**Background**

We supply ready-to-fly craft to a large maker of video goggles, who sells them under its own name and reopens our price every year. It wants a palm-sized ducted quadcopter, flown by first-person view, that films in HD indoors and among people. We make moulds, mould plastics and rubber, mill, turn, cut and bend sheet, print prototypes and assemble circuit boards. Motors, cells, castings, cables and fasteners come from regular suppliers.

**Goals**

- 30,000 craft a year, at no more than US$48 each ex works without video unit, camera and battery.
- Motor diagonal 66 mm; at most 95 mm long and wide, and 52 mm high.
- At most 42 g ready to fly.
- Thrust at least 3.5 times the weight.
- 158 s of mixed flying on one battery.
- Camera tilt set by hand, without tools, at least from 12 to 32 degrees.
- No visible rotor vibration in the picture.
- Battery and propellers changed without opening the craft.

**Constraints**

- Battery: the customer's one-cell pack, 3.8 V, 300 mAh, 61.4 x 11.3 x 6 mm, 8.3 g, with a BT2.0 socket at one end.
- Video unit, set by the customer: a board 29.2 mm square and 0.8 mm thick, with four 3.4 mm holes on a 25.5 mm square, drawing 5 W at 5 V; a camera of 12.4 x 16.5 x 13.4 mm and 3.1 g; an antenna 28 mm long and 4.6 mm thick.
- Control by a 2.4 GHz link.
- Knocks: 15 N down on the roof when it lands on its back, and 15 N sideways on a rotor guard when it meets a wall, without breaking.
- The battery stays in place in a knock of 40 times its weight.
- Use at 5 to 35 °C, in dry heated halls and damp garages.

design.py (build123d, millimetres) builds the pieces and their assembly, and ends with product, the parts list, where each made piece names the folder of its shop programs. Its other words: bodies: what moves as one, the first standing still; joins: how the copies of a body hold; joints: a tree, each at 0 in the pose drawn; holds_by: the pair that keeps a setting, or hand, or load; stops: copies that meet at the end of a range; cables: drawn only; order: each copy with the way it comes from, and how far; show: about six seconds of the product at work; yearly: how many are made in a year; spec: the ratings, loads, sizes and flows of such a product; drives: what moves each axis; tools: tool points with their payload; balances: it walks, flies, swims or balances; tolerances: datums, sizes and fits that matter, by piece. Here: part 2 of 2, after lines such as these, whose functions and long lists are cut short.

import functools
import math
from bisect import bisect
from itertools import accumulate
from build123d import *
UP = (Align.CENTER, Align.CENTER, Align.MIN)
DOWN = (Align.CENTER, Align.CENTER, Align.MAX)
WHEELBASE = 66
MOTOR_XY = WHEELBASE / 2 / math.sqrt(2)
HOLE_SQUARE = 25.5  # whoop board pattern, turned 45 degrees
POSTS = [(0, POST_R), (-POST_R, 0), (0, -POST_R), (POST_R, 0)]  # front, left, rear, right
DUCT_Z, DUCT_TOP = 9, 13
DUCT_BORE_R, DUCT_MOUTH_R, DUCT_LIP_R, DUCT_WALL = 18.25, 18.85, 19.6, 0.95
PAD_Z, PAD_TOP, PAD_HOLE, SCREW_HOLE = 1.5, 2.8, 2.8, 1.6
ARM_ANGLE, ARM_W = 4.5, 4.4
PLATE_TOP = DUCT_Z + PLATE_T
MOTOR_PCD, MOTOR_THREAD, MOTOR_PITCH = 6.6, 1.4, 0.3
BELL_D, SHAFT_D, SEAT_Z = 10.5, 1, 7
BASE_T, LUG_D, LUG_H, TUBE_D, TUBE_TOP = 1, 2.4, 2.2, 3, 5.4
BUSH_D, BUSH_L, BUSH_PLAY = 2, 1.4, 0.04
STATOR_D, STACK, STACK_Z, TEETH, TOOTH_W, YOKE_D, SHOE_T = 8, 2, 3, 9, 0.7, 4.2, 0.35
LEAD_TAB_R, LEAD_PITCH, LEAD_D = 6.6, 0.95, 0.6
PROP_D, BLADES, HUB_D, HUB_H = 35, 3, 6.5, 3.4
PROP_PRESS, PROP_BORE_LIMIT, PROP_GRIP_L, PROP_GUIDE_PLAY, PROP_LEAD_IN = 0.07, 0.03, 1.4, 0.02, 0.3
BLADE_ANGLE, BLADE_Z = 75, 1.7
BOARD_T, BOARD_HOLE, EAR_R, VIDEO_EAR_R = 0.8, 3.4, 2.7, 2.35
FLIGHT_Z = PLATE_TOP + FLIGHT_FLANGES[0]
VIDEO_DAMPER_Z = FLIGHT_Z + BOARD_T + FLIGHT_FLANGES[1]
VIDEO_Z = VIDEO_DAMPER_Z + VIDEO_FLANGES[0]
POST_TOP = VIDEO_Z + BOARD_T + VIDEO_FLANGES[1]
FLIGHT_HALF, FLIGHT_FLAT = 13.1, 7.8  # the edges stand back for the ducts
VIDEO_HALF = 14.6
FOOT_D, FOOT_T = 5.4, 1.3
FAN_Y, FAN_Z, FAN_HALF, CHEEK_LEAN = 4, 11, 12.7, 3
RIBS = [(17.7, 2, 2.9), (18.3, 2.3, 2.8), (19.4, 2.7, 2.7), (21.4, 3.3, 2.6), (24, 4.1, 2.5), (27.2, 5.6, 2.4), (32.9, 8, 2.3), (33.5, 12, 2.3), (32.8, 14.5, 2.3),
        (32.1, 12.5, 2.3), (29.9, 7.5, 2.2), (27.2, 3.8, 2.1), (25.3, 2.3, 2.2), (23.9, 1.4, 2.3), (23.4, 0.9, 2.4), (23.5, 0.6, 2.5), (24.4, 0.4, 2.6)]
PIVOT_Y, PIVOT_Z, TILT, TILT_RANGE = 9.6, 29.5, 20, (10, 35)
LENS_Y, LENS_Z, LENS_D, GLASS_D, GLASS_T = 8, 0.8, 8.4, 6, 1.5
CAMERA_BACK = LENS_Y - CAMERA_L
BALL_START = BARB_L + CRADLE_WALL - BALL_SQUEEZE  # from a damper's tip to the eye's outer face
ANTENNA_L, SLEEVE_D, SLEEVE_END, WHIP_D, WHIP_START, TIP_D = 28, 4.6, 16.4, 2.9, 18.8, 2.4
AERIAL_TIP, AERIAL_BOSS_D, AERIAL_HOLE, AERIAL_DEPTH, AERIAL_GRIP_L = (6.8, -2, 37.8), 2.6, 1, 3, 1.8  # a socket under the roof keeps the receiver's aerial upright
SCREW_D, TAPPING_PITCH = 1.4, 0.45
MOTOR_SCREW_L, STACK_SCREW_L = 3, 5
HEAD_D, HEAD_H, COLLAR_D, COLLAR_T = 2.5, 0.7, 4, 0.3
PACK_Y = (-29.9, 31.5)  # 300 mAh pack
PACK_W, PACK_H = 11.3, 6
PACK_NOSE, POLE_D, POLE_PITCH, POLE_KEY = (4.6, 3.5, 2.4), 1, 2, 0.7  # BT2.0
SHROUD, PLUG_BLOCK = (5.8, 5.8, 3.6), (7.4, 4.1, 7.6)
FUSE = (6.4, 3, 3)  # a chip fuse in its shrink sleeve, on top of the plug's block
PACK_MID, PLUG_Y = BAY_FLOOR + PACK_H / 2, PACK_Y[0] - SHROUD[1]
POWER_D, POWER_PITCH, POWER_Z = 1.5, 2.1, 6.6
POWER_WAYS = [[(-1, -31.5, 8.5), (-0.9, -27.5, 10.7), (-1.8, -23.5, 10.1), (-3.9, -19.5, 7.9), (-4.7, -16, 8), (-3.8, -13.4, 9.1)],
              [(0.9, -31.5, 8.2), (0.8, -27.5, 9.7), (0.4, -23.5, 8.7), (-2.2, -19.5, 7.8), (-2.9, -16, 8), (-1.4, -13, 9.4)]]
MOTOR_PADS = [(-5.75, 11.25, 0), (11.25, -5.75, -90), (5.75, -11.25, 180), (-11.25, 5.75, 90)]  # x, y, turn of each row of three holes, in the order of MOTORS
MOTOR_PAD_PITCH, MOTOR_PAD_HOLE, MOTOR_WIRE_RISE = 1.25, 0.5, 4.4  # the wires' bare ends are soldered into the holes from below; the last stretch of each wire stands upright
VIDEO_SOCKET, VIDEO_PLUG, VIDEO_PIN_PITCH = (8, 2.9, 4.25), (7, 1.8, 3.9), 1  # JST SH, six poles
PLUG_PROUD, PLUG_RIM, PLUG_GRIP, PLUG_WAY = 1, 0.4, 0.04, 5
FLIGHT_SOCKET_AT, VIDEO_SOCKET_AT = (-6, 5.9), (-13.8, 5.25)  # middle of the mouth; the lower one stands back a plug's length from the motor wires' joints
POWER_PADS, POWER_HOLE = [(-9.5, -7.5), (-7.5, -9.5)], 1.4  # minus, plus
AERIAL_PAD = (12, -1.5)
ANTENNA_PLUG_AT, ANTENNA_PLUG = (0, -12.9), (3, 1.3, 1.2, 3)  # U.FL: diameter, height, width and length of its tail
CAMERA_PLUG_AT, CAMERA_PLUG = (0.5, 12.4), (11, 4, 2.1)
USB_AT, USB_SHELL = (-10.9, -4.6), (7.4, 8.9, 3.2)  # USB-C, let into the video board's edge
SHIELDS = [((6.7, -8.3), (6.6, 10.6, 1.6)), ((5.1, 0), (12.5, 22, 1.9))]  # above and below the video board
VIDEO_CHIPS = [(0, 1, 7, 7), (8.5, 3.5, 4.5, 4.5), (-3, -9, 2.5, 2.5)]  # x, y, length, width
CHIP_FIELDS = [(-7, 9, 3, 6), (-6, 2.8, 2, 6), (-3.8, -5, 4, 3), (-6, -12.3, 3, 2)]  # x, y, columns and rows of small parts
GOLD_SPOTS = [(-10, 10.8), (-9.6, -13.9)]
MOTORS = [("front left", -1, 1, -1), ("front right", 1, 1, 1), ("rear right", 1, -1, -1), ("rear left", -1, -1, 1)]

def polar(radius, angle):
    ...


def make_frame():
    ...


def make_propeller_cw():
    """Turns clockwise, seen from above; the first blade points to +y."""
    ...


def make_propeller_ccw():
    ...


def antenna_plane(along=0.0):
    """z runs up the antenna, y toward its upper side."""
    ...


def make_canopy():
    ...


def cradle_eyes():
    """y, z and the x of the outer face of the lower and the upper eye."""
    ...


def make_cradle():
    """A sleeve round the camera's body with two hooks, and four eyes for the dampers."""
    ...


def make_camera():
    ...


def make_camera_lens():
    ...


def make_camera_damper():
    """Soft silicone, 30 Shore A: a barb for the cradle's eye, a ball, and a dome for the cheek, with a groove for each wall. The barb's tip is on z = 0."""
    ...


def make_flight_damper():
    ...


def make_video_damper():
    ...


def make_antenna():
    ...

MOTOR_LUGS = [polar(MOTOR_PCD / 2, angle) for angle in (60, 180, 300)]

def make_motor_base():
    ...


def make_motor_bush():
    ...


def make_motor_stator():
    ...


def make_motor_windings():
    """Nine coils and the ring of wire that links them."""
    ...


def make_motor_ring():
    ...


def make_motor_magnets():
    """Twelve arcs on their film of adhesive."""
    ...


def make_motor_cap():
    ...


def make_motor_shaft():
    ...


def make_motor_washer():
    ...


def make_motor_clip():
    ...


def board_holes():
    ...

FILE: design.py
def motor_pad_holes():
    return [Vector(x, y) + Vector(k * MOTOR_PAD_PITCH, 0).rotate(Axis.Z, turn) for x, y, turn in MOTOR_PADS for k in (-1, 0, 1)]


def flight_outline():
    ear = HOLE_SQUARE / 2 + EAR_R
    side = [(ear, -ear), (ear, -FLIGHT_FLAT - ear + FLIGHT_HALF), (FLIGHT_HALF, -FLIGHT_FLAT), (FLIGHT_HALF, FLIGHT_FLAT), (ear, FLIGHT_FLAT + ear - FLIGHT_HALF)]
    with BuildSketch() as outline:
        Polygon(*[Vector(p).rotate(Axis.Z, turn) for turn in range(0, 360, 90) for p in side], align=None)
        corners = outline.vertices().sort_by_distance((0, 0, 0))
        fillet(corners[-4:], EAR_R)
        fillet(corners[:-4], 1.5)
        with Locations(*board_holes()):
            Circle(BOARD_HOLE / 2, mode=Mode.SUBTRACT)
    return outline.sketch


@functools.cache
def make_flight_board():
    with BuildPart() as board:
        with BuildSketch():
            add(flight_outline())
            for places, hole in ((motor_pad_holes(), MOTOR_PAD_HOLE), (POWER_PADS, POWER_HOLE)):
                with Locations(*places):
                    Circle(hole / 2, mode=Mode.SUBTRACT)
        extrude(amount=BOARD_T)
    return board.part


@functools.cache
def make_video_usb():
    long, wide, high = USB_SHELL
    with BuildPart() as shell:
        with BuildSketch(Plane((USB_AT[0] - long / 2, USB_AT[1], BOARD_T - 0.15), x_dir=(0, 1, 0), z_dir=(1, 0, 0))) as mouth:
            RectangleRounded(wide, high, 1.3)
        extrude(amount=long)
        with BuildSketch(mouth.workplanes[0]):
            RectangleRounded(wide - 0.6, high - 0.6, 1)
            Rectangle(6.7, 0.7, mode=Mode.SUBTRACT)
        extrude(amount=long - 1.2, mode=Mode.SUBTRACT)
    return shell.part


@functools.cache
def make_video_board():
    with BuildPart() as board:
        with BuildSketch():
            RectangleRounded(2 * VIDEO_HALF, 2 * VIDEO_HALF, 2)
            with Locations(*board_holes()):
                Circle(VIDEO_EAR_R)
                Circle(BOARD_HOLE / 2, mode=Mode.SUBTRACT)
            with Locations(USB_AT):
                Rectangle(*USB_SHELL[:2], mode=Mode.SUBTRACT)
        extrude(amount=BOARD_T)
        for x, y, long, wide in VIDEO_CHIPS:
            with Locations((x, y, BOARD_T)):
                Box(long, wide, 0.7, align=UP)
        with Locations((*CAMERA_PLUG_AT, BOARD_T)):
            Box(*CAMERA_PLUG, align=UP)
    return board.part


@functools.cache
def make_video_parts():
    """The fields of small bright parts on the video board."""
    with BuildPart() as parts:
        for x, y, columns, rows in CHIP_FIELDS:
            with Locations((x, y, BOARD_T)), GridLocations(1.2, 0.9, columns, rows):
                Box(0.6, 0.3, 0.3, align=UP)
    return parts.part


def shield(size):
    with BuildPart() as can:
        with BuildSketch():
            RectangleRounded(*size[:2], 0.8)
        extrude(amount=size[2])
        fillet(can.edges().group_by(Axis.Z)[-1], 0.3)
        with BuildSketch():
            RectangleRounded(size[0] - 0.5, size[1] - 0.5, 0.55)
        extrude(amount=size[2] - 0.25, mode=Mode.SUBTRACT)
    return can.part


@functools.cache
def make_top_shield():
    return shield(SHIELDS[0][1])


@functools.cache
def make_bottom_shield():
    return shield(SHIELDS[1][1])


@functools.cache
def make_video_pad():
    with BuildPart() as pad:
        Cylinder(0.5, 0.1, align=UP)
    return pad.part


@functools.cache
def make_antenna_plug():
    d, high, wide, tail = ANTENNA_PLUG
    with BuildPart() as plug:
        Cylinder(d / 2, high, align=UP)
        fillet(plug.edges().group_by(Axis.Z)[-1], 0.3)
        Box(wide, tail, high - 0.1, align=(Align.CENTER, Align.MIN, Align.MIN))
    return plug.part


def keyed_outline(wide, deep):
    """A plug's section, with a rib that lets it in one way round only."""
    with BuildSketch() as outline:
        Rectangle(wide, deep)
        with Locations((wide / 4, deep / 2)):
            Rectangle(0.6, 0.4)
    return outline.sketch


def socket(size, plug):
    """Its mouth is on z = 0 and looks up."""
    with BuildPart() as housing:
        Box(*size, align=DOWN)
        extrude(keyed_outline(*plug[:2]), amount=PLUG_PROUD - plug[2], mode=Mode.SUBTRACT)
    return housing.part


def wire_plug(size, poles, pitch):
    """As it sits in its socket."""
    with BuildPart() as plug:
        extrude(keyed_outline(size[0], size[1] + PLUG_GRIP), amount=PLUG_PROUD - size[2])
        Box(size[0] + 2 * PLUG_RIM, size[1] + PLUG_GRIP, PLUG_PROUD, align=UP)
        with Locations((0, 0, PLUG_PROUD)), GridLocations(pitch, 1, poles, 1):
            Box(0.75, 0.9, 0.8, align=DOWN, mode=Mode.SUBTRACT)
    return plug.part


@functools.cache
def make_video_socket():
    return socket(VIDEO_SOCKET, VIDEO_PLUG)


@functools.cache
def make_video_plug():
    return wire_plug(VIDEO_PLUG, 6, VIDEO_PIN_PITCH)


# ---------------------------------------------------------------- battery and screws

def nose_outline(pole):
    """The BT2.0 socket's section: two cut corners let it in one way round only."""
    with BuildSketch() as outline:
        Rectangle(PACK_NOSE[0], PACK_NOSE[2])
        chamfer(outline.vertices().group_by(Axis.Y)[-1], POLE_KEY)
        with GridLocations(POLE_PITCH, 1, 2, 1):
            Circle(pole / 2, mode=Mode.SUBTRACT)
    return outline.sketch


@functools.cache
def make_battery():
    """The pack, with its BT2.0 socket at the rear."""
    tail = Plane((0, PACK_Y[0], PACK_MID), x_dir=(1, 0, 0), z_dir=(0, -1, 0))
    with BuildPart() as pack:
        with BuildSketch(tail):
            RectangleRounded(PACK_W, PACK_H, 1.2)
        extrude(amount=PACK_Y[0] - PACK_Y[1])
        fillet(pack.edges().filter_by(Plane.XZ), 0.8)
        with BuildSketch(tail):
            add(nose_outline(POLE_D))
        extrude(amount=PACK_NOSE[1])
    return pack.part


@functools.cache
def make_battery_plug():
    """BT2.0, turned back on itself: the wires leave forward, above the shroud."""
    mouth = Plane((0, PACK_Y[0], PACK_MID), x_dir=(1, 0, 0), z_dir=(0, -1, 0))
    with BuildPart() as plug:
        with Locations((0, PLUG_Y, PACK_MID - SHROUD[2] / 2 - 0.3)):
            Box(*PLUG_BLOCK, align=(Align.CENTER, Align.MAX, Align.MIN))
        fillet(plug.edges(), 0.5)
        with BuildSketch(mouth):
            RectangleRounded(SHROUD[0], SHROUD[2], 1)
        extrude(amount=SHROUD[1] + 0.5)
        with BuildSketch(mouth):
            add(nose_outline(POLE_D + PLUG_GRIP))
        extrude(amount=PACK_NOSE[1], mode=Mode.SUBTRACT)
    return plug.part


@functools.cache
def make_battery_fuse():
    with BuildPart() as fuse:
        Box(*FUSE, align=UP)
    return fuse.part


def cross_screw(length, collar=0.0):
    """A pan head with a cross recess; the face that bears is on z = 0."""
    with BuildPart() as screw:
        Cylinder(HEAD_D / 2, HEAD_H + collar, align=UP)
        fillet(screw.edges().group_by(Axis.Z)[-1], 0.4)
        if collar:
            Cylinder(COLLAR_D / 2, collar, align=UP)
        Cylinder(SCREW_D / 2, length, align=DOWN)
        chamfer(screw.edges().group_by(Axis.Z)[0], 0.2)
        for plane in (Plane.XZ, Plane.YZ):
            with BuildSketch(plane):
                Polygon((-0.3, collar), (0.3, collar), (0.95, HEAD_H + collar), (-0.95, HEAD_H + collar), align=None)
            extrude(amount=0.2, both=True, mode=Mode.SUBTRACT)
    return screw.part


@functools.cache
def make_motor_screw():
    return cross_screw(MOTOR_SCREW_L)


@functools.cache
def make_stack_screw():
    return cross_screw(STACK_SCREW_L, COLLAR_T)


# ---------------------------------------------------------------- places

def mirrored_angle(angle, side, end):
    """An angle given for the front left duct, as it lies in another duct."""
    x, y = polar(1, angle)
    return math.degrees(math.atan2(y * end, -x * side))


MOTOR_AT = [Location((side * MOTOR_XY, end * MOTOR_XY, PAD_TOP), mirrored_angle(ARM_ANGLE - 60, side, end)) for _, side, end, _ in MOTORS]
PROP_AT = [Location((side * MOTOR_XY, end * MOTOR_XY, PAD_TOP + SEAT_Z), mirrored_angle(BLADE_ANGLE, side, end) - 90) for _, side, end, _ in MOTORS]
FLIGHT_AT, VIDEO_AT = Location((0, 0, FLIGHT_Z), 45), Location((0, 0, VIDEO_Z), 45)
MOTOR_PADS_AT = [FLIGHT_AT * Location((x, y, 0), turn) for x, y, turn in MOTOR_PADS]
LEAD_SOCKET_AT = [board * Location(Plane((*at, BOARD_T + VIDEO_SOCKET[1] / 2), x_dir=(0, -1, 0), z_dir=(-1, 0, 0))) for board, at in ((FLIGHT_AT, FLIGHT_SOCKET_AT), (VIDEO_AT, VIDEO_SOCKET_AT))]
CAMERA_AT = Location((0, PIVOT_Y, PIVOT_Z), (TILT, 0, 0))
BALL_AT = [CAMERA_AT * Location(Plane((side * (end - BALL_START), y, z), x_dir=(0, 1, 0), z_dir=(side, 0, 0))) for side in (1, -1) for y, z, end in cradle_eyes()]

if __name__ == "__main__":
    assembly = Compound(children=[
        Location() * make_frame(),  # Frame-1
        *[at * make_motor_base() for at in MOTOR_AT],  # Motor base
        *[at * Pos(0, 0, z) * make_motor_bush() for at in MOTOR_AT for z in (0, TUBE_TOP - BUSH_L)],  # Motor bush
        *[at * make_motor_stator() for at in MOTOR_AT],  # Motor stator
        *[at * make_motor_windings() for at in MOTOR_AT],  # Motor windings
        *[at * make_motor_cap() for at in MOTOR_AT],  # Motor bell cap
        *[at * make_motor_ring() for at in MOTOR_AT],  # Motor rotor ring
        *[at * make_motor_magnets() for at in MOTOR_AT],  # Motor magnets
        *[at * make_motor_shaft() for at in MOTOR_AT],  # Motor shaft
        *[at * make_motor_washer() for at in MOTOR_AT],  # Motor washer
        *[at * make_motor_clip() for at in MOTOR_AT],  # Motor clip
        *[at * Pos(x, y, PAD_Z - PAD_TOP) * Rot(180, 0, 0) * make_motor_screw() for at in MOTOR_AT for x, y in MOTOR_LUGS],  # Motor screw
        *[at * make_propeller_cw() for at in PROP_AT[0::2]],  # Propeller CW
        *[at * make_propeller_ccw() for at in PROP_AT[1::2]],  # Propeller CCW
        FLIGHT_AT * make_flight_board(),  # Flight board-1
        *[Pos(x, y, PLATE_TOP) * make_flight_damper() for x, y in POSTS],  # Flight board damper
        LEAD_SOCKET_AT[0] * make_video_socket(),  # Flight board socket-1
        VIDEO_AT * make_video_board(),  # Video board-1
        VIDEO_AT * make_video_parts(),  # Video board parts-1
        VIDEO_AT * make_video_usb(),  # Video USB socket-1
        VIDEO_AT * Pos(*SHIELDS[0][0], BOARD_T) * make_top_shield(),  # Video top shield-1
        VIDEO_AT * Pos(*SHIELDS[1][0], 0) * Rot(180, 0, 0) * make_bottom_shield(),  # Video bottom shield-1
        *[VIDEO_AT * Pos(x, y, BOARD_T) * make_video_pad() for x, y in GOLD_SPOTS],  # Video test pad
        VIDEO_AT * Pos(*ANTENNA_PLUG_AT, BOARD_T) * make_antenna_plug(),  # Video antenna plug-1
        LEAD_SOCKET_AT[1] * make_video_socket(),  # Video board socket-1
        *[at * make_video_plug() for at in LEAD_SOCKET_AT],  # Video lead plug
        *[Pos(x, y, VIDEO_DAMPER_Z) * make_video_damper() for x, y in POSTS],  # Video board damper
        Location() * make_canopy(),  # Canopy-1
        *[Pos(x, y, POST_TOP + (FOOT_T if k else 0)) * make_stack_screw() for k, (x, y) in enumerate(POSTS)],  # Stack screw
        CAMERA_AT * make_cradle(),  # Camera cradle-1
        CAMERA_AT * make_camera(),  # Camera-1
        CAMERA_AT * make_camera_lens(),  # Camera lens-1
        *[at * make_camera_damper() for at in BALL_AT],  # Camera damper
        Location(antenna_plane()) * make_antenna(),  # Video antenna-1
        Location() * make_battery(),  # Battery-1
        Location() * make_battery_plug(),  # Battery plug-1
        Pos(0, PLUG_Y - PLUG_BLOCK[1] / 2, PACK_MID - SHROUD[2] / 2 - 0.3 + PLUG_BLOCK[2]) * make_battery_fuse(),  # Battery fuse-1
    ])


# ---------------------------------------------------------------- cables and product

def stop(place, point, way, body="frame"):
    """A point of a cable and its direction there, both given in the frame of a place."""
    at = (place * Pos(*point)).position
    return [body, [round(v, 2) for v in at], [round(v, 3) for v in ((place * Pos(*(Vector(point) + Vector(way)))).position - at).normalized()]]


def cable(d, colour, *stops):
    return {"d": d, "finish": f"{colour} rubber", "through": list(stops)}


def copies(name, *numbers):
    return [f"{name}-{n}" for n in numbers]


def way_of(place):
    return [round(v, 4) for v in Plane(place).z_dir]


def motor_wires(motor, row):
    """Three phases, from the tab on the base under the blades and up into their holes in the flight board."""
    pins = sorted((-1, 0, 1), key=lambda k: (motor.inverse() * row * Pos(k, 0, 0)).position.Y)
    aside = (motor.inverse() * row).position
    return [cable(LEAD_D, "black", stop(motor, (LEAD_TAB_R, k * LEAD_PITCH, BASE_T / 2), (1, 0, 0)),
                  stop(motor, (aside.X - 3.5, aside.Y * 0.75 + k * LEAD_PITCH, BASE_T / 2), (1, aside.Y / aside.X, 0)),
                  *[stop(row, (pin * MOTOR_PAD_PITCH, 0, z), (0, 0, 1)) for z in (-MOTOR_WIRE_RISE, 0)]) for k, pin in zip((-1, 0, 1), pins)]


def laid(points, first, last):
    """Stops along a smooth curve through points, which starts and ends in the directions given."""
    curve = Edge.make_spline([Vector(point) for point in points], tangents=[Vector(first).normalized(), Vector(last).normalized()])
    return [stop(HERE, curve @ (k / 10), curve % (k / 10)) for k in range(11)]


def video_wire(x):
    """Out of the video board's plug, round that board's edge, over the motor wires' joints and down into the lower plug."""
    lower, upper = LEAD_SOCKET_AT
    bend, crimp = 3 * LEAD_D, PLUG_PROUD - 0.8
    loop = [stop(upper * Pos(x, -bend, PLUG_PROUD) * Rot(turn, 0, 0), (0, bend, 0), (0, 0, 1)) for turn in (0, 90, 180)]
    over_joints = stop(lower, (x, VIDEO_Z - FLIGHT_Z - 2 * bend, PLUG_WAY + 0.5), (0, 0, -1))
    return cable(LEAD_D, "black", stop(upper, (x, 0, crimp), (0, 0, 1)), *loop, over_joints, stop(lower, (x, 0, crimp), (0, 0, -1)))


HERE = Location()
# Rails and what hangs on them:
#   battery, 1S 3.8 V (4.35 V full), 7 A on average and 15 A at most: BT2.0 plug, 10 A fuse in the plus wire at the plug, 22 AWG lead to J1, 1 milliohm shunt in the return
#   four drives on the battery rail, 12 A transistors, 3.3 A for each motor at full throttle and 3.5 A speeding up: solder holes J3 to J6, three wires each; no brake or encoder, the drives sense back voltage
#   each motor wire carries 1.2 A rms in cruise and 2.7 A in bursts, too much for a small plug's pin
#   5 V 3 A from the step-up converter, over a 2 A fuse, since a short would draw through its Schottky clamp: video unit (1 A), with two serial wires and SBUS, through J2 and the six-wire lead; the camera hangs on the video board's coaxial bundle
#   logic rail, 0.2 A, through a diode each from 5 V, the battery and USB: a 3.3 V 0.5 A regulator for processor, log flash, current amplifier and receiver, and a second one for the gyro
#   USB for setting up: four-pole socket J7 under the board, reached through the window in the bay's floor; it feeds the logic rail only
# the craft has no main switch, and the pack no protection board: the flight computer reads volts, amperes and the heat at the drives, holds the throttle back and warns the pilot
#   stop: the pilot disarms by radio, the drives stop when the link is lost, and pulling the plug isolates the craft
cables = [
    *[wire for motor, row in zip(MOTOR_AT, MOTOR_PADS_AT) for wire in motor_wires(motor, row)],
    *[cable(POWER_D, colour, *laid([(side * POWER_PITCH / 2, PLUG_Y, POWER_Z), *way, (FLIGHT_AT * Pos(*pad)).position], (0, 1, 0), (1, 0, 1)))
      for colour, side, way, pad in zip(("#1c5fd0", "#f4f4f4"), (-1, 1), POWER_WAYS, POWER_PADS)],
    # the six-wire lead is cut to 15 between its crimps, so that nothing spare can reach the blades; its loop stays 2.5 above their tips
    *[video_wire((k - 2.5) * VIDEO_PIN_PITCH) for k in range(6)],
    # the camera's bundle of fine coaxial wires is about 50 long; its spare loop is left out
    cable(1.2, "black", stop(CAMERA_AT, (0, CAMERA_BACK, LENS_Z), (0, -1, 0), "camera"), stop(HERE, (-1.5, -0.2, 22.5), (-0.4, -0.2, -1)), stop(HERE, (-4.6, 1.1, 19.2), (-0.7, 1, -0.4)),
          stop(VIDEO_AT, (CAMERA_PLUG_AT[0], CAMERA_PLUG_AT[1] - CAMERA_PLUG[1] / 2, BOARD_T + 1.2), (0, 1, 0))),
    cable(0.8, "black", stop(Location(antenna_plane()), (0, 0, 0), (0, 0, -1)), stop(HERE, (2.2, -2, 21), (0.65, -0.4, -0.65)),
          stop(VIDEO_AT, (ANTENNA_PLUG_AT[0], ANTENNA_PLUG_AT[1] + ANTENNA_PLUG[3], BOARD_T + 0.6), (0, -1, 0))),
    # the receiver's quarter-wave aerial, 31 long, goes round the video board's edge and stands upright in the open flank
    cable(0.5, "black", stop(FLIGHT_AT, (*AERIAL_PAD, BOARD_T), (1, 0, 1)), stop(VIDEO_AT, (VIDEO_HALF + 0.6, AERIAL_PAD[1], BOARD_T / 2), (0, 0, 1)), stop(HERE, (9.5, 4, 25), (-0.2, -0.6, 1)),
          stop(Pos(AERIAL_TIP), (0, 0, -AERIAL_GRIP_L), (0, 0, 1)), stop(HERE, AERIAL_TIP, (0, 0, 1))),
]

MOTOR = "brushless outrunner motor 0802, 19500 KV, 1S, 3.5 A, shaft 1"
VIDEO_UNIT = "digital HD video transmitter O4, 5 V 5 W"
CAMERA = "HD camera module O4, 1/2 inch"
STATOR_PARTS = ("Motor base", "Motor stator", "Motor windings")
ROTOR_PARTS = ("Motor bell cap", "Motor rotor ring", "Motor magnets", "Motor shaft", "Motor washer", "Motor clip")
VIDEO_PARTS = ["Video board-1", "Video board parts-1", "Video USB socket-1", "Video top shield-1", "Video bottom shield-1", "Video test pad-1", "Video test pad-2", "Video antenna plug-1", "Video board socket-1"]
PROPS = ["Propeller CW-1", "Propeller CCW-1", "Propeller CW-2", "Propeller CCW-2"]
FOUR = (1, 2, 3, 4)


def spin(turns):
    return {f"{name} rotor": sense * 360 * turns for name, _, _, sense in MOTORS}


product = {
    "name": "Ducted 1S FPV quadcopter with HD video, 66 mm",
    "yearly": 30000,
    "pieces": {
        "Frame": {"folder": "frame", "material": "PP", "finish": "#6b6b68 plastic"},
        "Canopy": {"folder": "canopy", "material": "PP", "finish": "white plastic"},
        "Camera cradle": {"folder": "camera_cradle", "material": "PA6", "finish": "black plastic"},
        "Propeller CW": {"folder": "propeller_cw", "material": "PA6", "finish": "white plastic"},
        "Propeller CCW": {"folder": "propeller_ccw", "material": "PA6", "finish": "white plastic"},
        "Camera damper": {"folder": "camera_damper", "material": "silicone", "finish": "black rubber"},
        "Flight board damper": {"folder": "flight_board_damper", "material": "silicone", "finish": "#c9c9c9 rubber"},
        "Video board damper": {"folder": "video_board_damper", "material": "silicone", "finish": "#f0f0ee rubber"},
        "Flight board": {"folder": "flight_board", "material": "FR4", "finish": "black plastic"},
        "Motor base": {"bought": MOTOR, "material": "aluminium 7075", "finish": "#2a9db0 paint", "grams": 0.15,
                       "threads": [{"male": False, "d": MOTOR_THREAD, "pitch": MOTOR_PITCH, "from": [x, y, 0], "to": [x, y, LUG_H]} for x, y in MOTOR_LUGS]},
        "Motor bush": {"bought": MOTOR, "material": "brass", "finish": "brass", "grams": 0.03},
        "Motor stator": {"bought": MOTOR, "material": "silicon steel", "finish": "blackened steel", "grams": 0.38},
        "Motor windings": {"bought": MOTOR, "material": "copper", "finish": "copper", "grams": 0.3},
        "Motor bell cap": {"bought": MOTOR, "material": "aluminium 7075", "finish": "#8fdde0 paint", "grams": 0.13},
        "Motor rotor ring": {"bought": MOTOR, "material": "steel", "finish": "chrome", "grams": 0.3},
        "Motor magnets": {"bought": MOTOR, "material": "neodymium", "finish": "nickel", "grams": 0.34},
        "Motor shaft": {"bought": MOTOR, "material": "hardened stainless steel", "finish": "stainless steel", "grams": 0.07},
        "Motor washer": {"bought": MOTOR, "material": "brass", "finish": "brass", "grams": 0.003},
        "Motor clip": {"bought": MOTOR, "material": "spring steel", "finish": "blackened steel", "grams": 0.004},
        "Motor screw": {"bought": "cross recessed pan head screw M1.4 x 3, with thread-locking patch", "material": "steel", "finish": "blackened steel", "grams": 0.055,
                        "threads": [{"male": True, "d": MOTOR_THREAD, "pitch": MOTOR_PITCH, "from": [0, 0, 0], "to": [0, 0, -MOTOR_SCREW_L]}]},
        "Stack screw": {"bought": "thread-forming collar screw 1.4 x 5, cross recess", "material": "steel", "finish": "nickel", "grams": 0.1,
                        "threads": [{"male": True, "d": SCREW_D, "pitch": -TAPPING_PITCH, "from": [0, 0, 0], "to": [0, 0, -STACK_SCREW_L]}]},
        "Flight board socket": {"bought": "JST SH header, 6 poles, 1.0 pitch, side entry", "material": "PA66", "finish": "#f0ead6 plastic", "grams": 0.1},
        "Video lead plug": {"bought": "JST SH plug, 6 poles, 1.0 pitch", "material": "PA66", "finish": "#f2efe6 plastic", "grams": 0.06},
        "Video board": {"bought": VIDEO_UNIT, "material": "FR4", "finish": "black plastic", "grams": 3.1},
        "Video board parts": {"bought": VIDEO_UNIT, "material": "ceramic", "finish": "tin", "grams": 0.012},
        "Video USB socket": {"bought": VIDEO_UNIT, "material": "stainless steel", "finish": "nickel", "grams": 0.5},
        "Video top shield": {"bought": VIDEO_UNIT, "material": "nickel silver", "finish": "nickel", "grams": 0.3},
        "Video bottom shield": {"bought": VIDEO_UNIT, "material": "nickel silver", "finish": "nickel", "grams": 1},
        "Video test pad": {"bought": VIDEO_UNIT, "material": "copper", "finish": "gold", "grams": 0.0006},
        "Video antenna plug": {"bought": VIDEO_UNIT, "material": "brass", "finish": "gold", "grams": 0.06},
        "Video board socket": {"bought": VIDEO_UNIT, "material": "PA66", "finish": "black plastic", "grams": 0.1},
        "Camera": {"bought": CAMERA, "material": "PC", "finish": "black plastic", "grams": 3},
        "Camera lens": {"bought": CAMERA, "material": "glass", "finish": "#8c9096 paint", "grams": 0.1},
        "Video antenna": {"bought": "5.8 GHz sleeve dipole antenna with U.FL lead", "material": "rubber over brass", "finish": "black rubber", "grams": 0.75},
        "Battery": {"bought": "lithium polymer flight pack 1S, 3.8 V, 300 mAh, 75C, BT2.0", "material": "foil pouch, lithium polymer", "finish": "#ececec plastic", "grams": 8.3},
        "Battery plug": {"bought": "BT2.0 plug, 9 A, 15 A burst, on a 22 AWG lead", "material": "PA66", "finish": "white plastic", "grams": 0.5},
        "Battery fuse": {"bought": "chip fuse 10 A, 6.1 x 2.7 x 2.7, in shrink sleeve", "material": "ceramic", "finish": "black plastic", "grams": 0.1},
    },
    "bodies": {
        "frame": ["Frame-1"],
        **{f"{name} rotor": [f"{part}-{n}" for part in ROTOR_PARTS] + [PROPS[n - 1]] for n, (name, *_) in zip(FOUR, MOTORS)},
        "camera": ["Camera cradle-1", "Camera-1", "Camera lens-1", *copies("Camera damper", *FOUR)],
    },
    "joins": [
        *[[PROPS[n - 1], f"Motor shaft-{n}", "press"] for n in FOUR],
        ["Flight board socket-1", "Flight board-1", "solder"],
        ["Video lead plug-1", "Flight board socket-1", "press"],
        ["Video lead plug-2", "Video board socket-1", "press"],
        ["Camera-1", "Camera cradle-1", "snap"],
        ["Video antenna-1", "Canopy-1", "press"],
        ["Battery-1", "Frame-1", "clamp"],
        ["Battery plug-1", "Battery-1", "press"],
        ["Battery fuse-1", "Battery plug-1", "solder"],
    ],
    "joints": [
        *[{"name": f"{name} rotor", "type": "hinge", "on": "frame", "moves": f"{name} rotor", "at": [side * MOTOR_XY, end * MOTOR_XY, PAD_TOP + STACK_Z], "axis": [0, 0, 1]} for name, side, end, _ in MOTORS],
        # set by hand: the upper dampers slide in the cheeks' slots, and all four grip the wall between dome and ball; the dampers' give is left out
        {"name": "camera tilt", "type": "hinge", "on": "frame", "moves": "camera", "at": [0, PIVOT_Y, PIVOT_Z], "axis": [1, 0, 0], "range": [limit - TILT for limit in TILT_RANGE],
         "holds_by": ["Camera damper-2", "Canopy-1"]},
    ],
    "stops": [{"joint": "camera tilt", "at": limit - TILT, "between": ["Camera damper-2", "Canopy-1"]} for limit in TILT_RANGE],
    # 0.49 mN m for each ampere: 2.4 A lasting, 3.5 A at the peak; about 50,000 rpm under load; these currents and this speed are estimates
    "drives": [{"joint": f"{name} rotor", "by": [f"Motor stator-{n}", f"Motor rotor ring-{n}"], "rated": 0.0012, "peak": 0.0017, "speed": 300000, "brake": False} for n, (name, *_) in zip(FOUR, MOTORS)],
    "tools": [{"on": "Camera-1", "at": stop(CAMERA_AT, (0, LENS_Y, LENS_Z), (0, 1, 0))[1], "payload_kg": 0}],
    "balances": True,
    "tolerances": {name: {"features": [{"at": [0, 0, HUB_H - PROP_GRIP_L / 2], "d": SHAFT_D - PROP_PRESS, "size": [-PROP_BORE_LIMIT, PROP_BORE_LIMIT]}]} for name in ("Propeller CW", "Propeller CCW")},
    "cables": cables,
    # leads are plugged as their pieces go in, and the antenna's plug is snapped on from above, beside the canopy's rear leg; here that plug comes with the video board
    "order": [
        {"put": ["Frame-1"]},
        *[{"put": [f"{part}-{n}" for part in STATOR_PARTS + ROTOR_PARTS] + copies("Motor bush", 2 * n - 1, 2 * n), "from": [0, 0, 1], "travel": 15} for n in FOUR],
        {"put": copies("Motor screw", *range(1, 13)), "from": [0, 0, -1], "travel": 6},
        {"group": "flight controller", "steps": [
            {"put": ["Flight board-1"]},
            {"put": ["Flight board socket-1"], "from": [0, 0, 1], "travel": 6},
            {"put": copies("Flight board damper", *FOUR), "from": [0, 0, 1], "travel": 6},
            {"put": ["Video lead plug-1"], "path": [[(VIDEO_PLUG[2] - PLUG_PROUD + 0.3) * v for v in way_of(LEAD_SOCKET_AT[0])], [0, 0, 8]]}]},
        {"group": "video unit", "steps": [
            {"put": VIDEO_PARTS},
            {"put": copies("Video board damper", *FOUR), "from": [0, 0, -1], "travel": 8},
            {"put": ["Video lead plug-2"], "from": way_of(LEAD_SOCKET_AT[1]), "travel": 6}]},
        # the short lead is plugged into both boards while they lie side by side; then the video unit is folded over onto the flight board
        {"group": "stack", "steps": [
            {"put": ["@flight controller"]},
            {"put": ["@video unit"], "from": [0, 0, 1], "travel": 6}]},
        {"put": ["@stack"], "from": [0, 0, 1], "travel": 18},
        # now the motor wires are soldered to the flight board from below
        {"put": ["Stack screw-1"], "from": [0, 0, 1], "travel": 8},
        {"group": "camera in cradle", "steps": [
            {"put": ["Camera cradle-1"]},
            {"put": ["Camera-1", "Camera lens-1"], "from": way_of(CAMERA_AT * Rot(90, 0, 0)), "travel": 18},
            {"put": copies("Camera damper", 1, 2), "from": [1, 0, 0], "travel": 10},
            {"put": copies("Camera damper", 3, 4), "from": [-1, 0, 0], "travel": 10}]},
        {"group": "head", "steps": [
            {"put": ["Canopy-1"]},
            # the dampers bend aside between the cheeks; then each dome is drawn out through its hole, and the balls stay inside
            {"put": ["@camera in cradle"], "path": [[0, -1.5, -1.5], [0, 0, -26]]}]},
        # the aerial's tip is tucked into its socket through the open flank
        {"put": ["@head"], "from": [0, 0, 1], "travel": 12},
        {"put": copies("Stack screw", 2, 3, 4), "from": [0, 0, 1], "travel": 8},
        # the antenna leans over the rear screw, so it follows it, lead first
        {"put": ["Video antenna-1"], "from": way_of(Location(antenna_plane())), "travel": ANTENNA_L},
        *[{"put": [prop], "path": [[0, 0, HUB_H + 1], [12 * side, 12 * end, 0], [0, 0, 30]]} for prop, (_, side, end, _) in zip(PROPS, MOTORS)],
        # the plug hangs on its soldered lead all along
        {"put": ["Battery-1"], "from": [0, 1, 0], "travel": 76},
        {"group": "fused plug", "steps": [
            {"put": ["Battery plug-1"]},
            {"put": ["Battery fuse-1"], "from": [0, 0, 1], "travel": 6}]},
        {"put": ["@fused plug"], "from": [0, -1, 0], "travel": PACK_NOSE[1] + 0.1},
    ],
    "show": [
        {"move": {"camera tilt": TILT_RANGE[0] - TILT}, "seconds": 0.6},
        {"move": {"camera tilt": TILT_RANGE[1] - TILT}, "seconds": 1},
        {"move": spin(1), "seconds": 1},
        {"move": spin(10), "seconds": 3, "steady": True},
        {"move": {**spin(11), "camera tilt": 0}, "seconds": 1},
    ],
    "spec": {
        "grams": 36.5,
        "size": [86, 86, None], "volts": 3.8, "run_hours": 0.044,
        # estimated knocks of about 40 times its weight: landing on its back, and flying a duct into a wall
        "loads": [{"on": "Canopy-1", "newtons": 15, "way": [0, 0, -1], "at": [0, FAN_Y, FAN_Z + RIBS[len(RIBS) // 2][0]]},
                  {"on": "Frame-1", "newtons": 15, "way": [*polar(1, 225), 0], "at": [*polar(WHEELBASE / 2 + DUCT_LIP_R, 45), DUCT_TOP]}],
    },
}
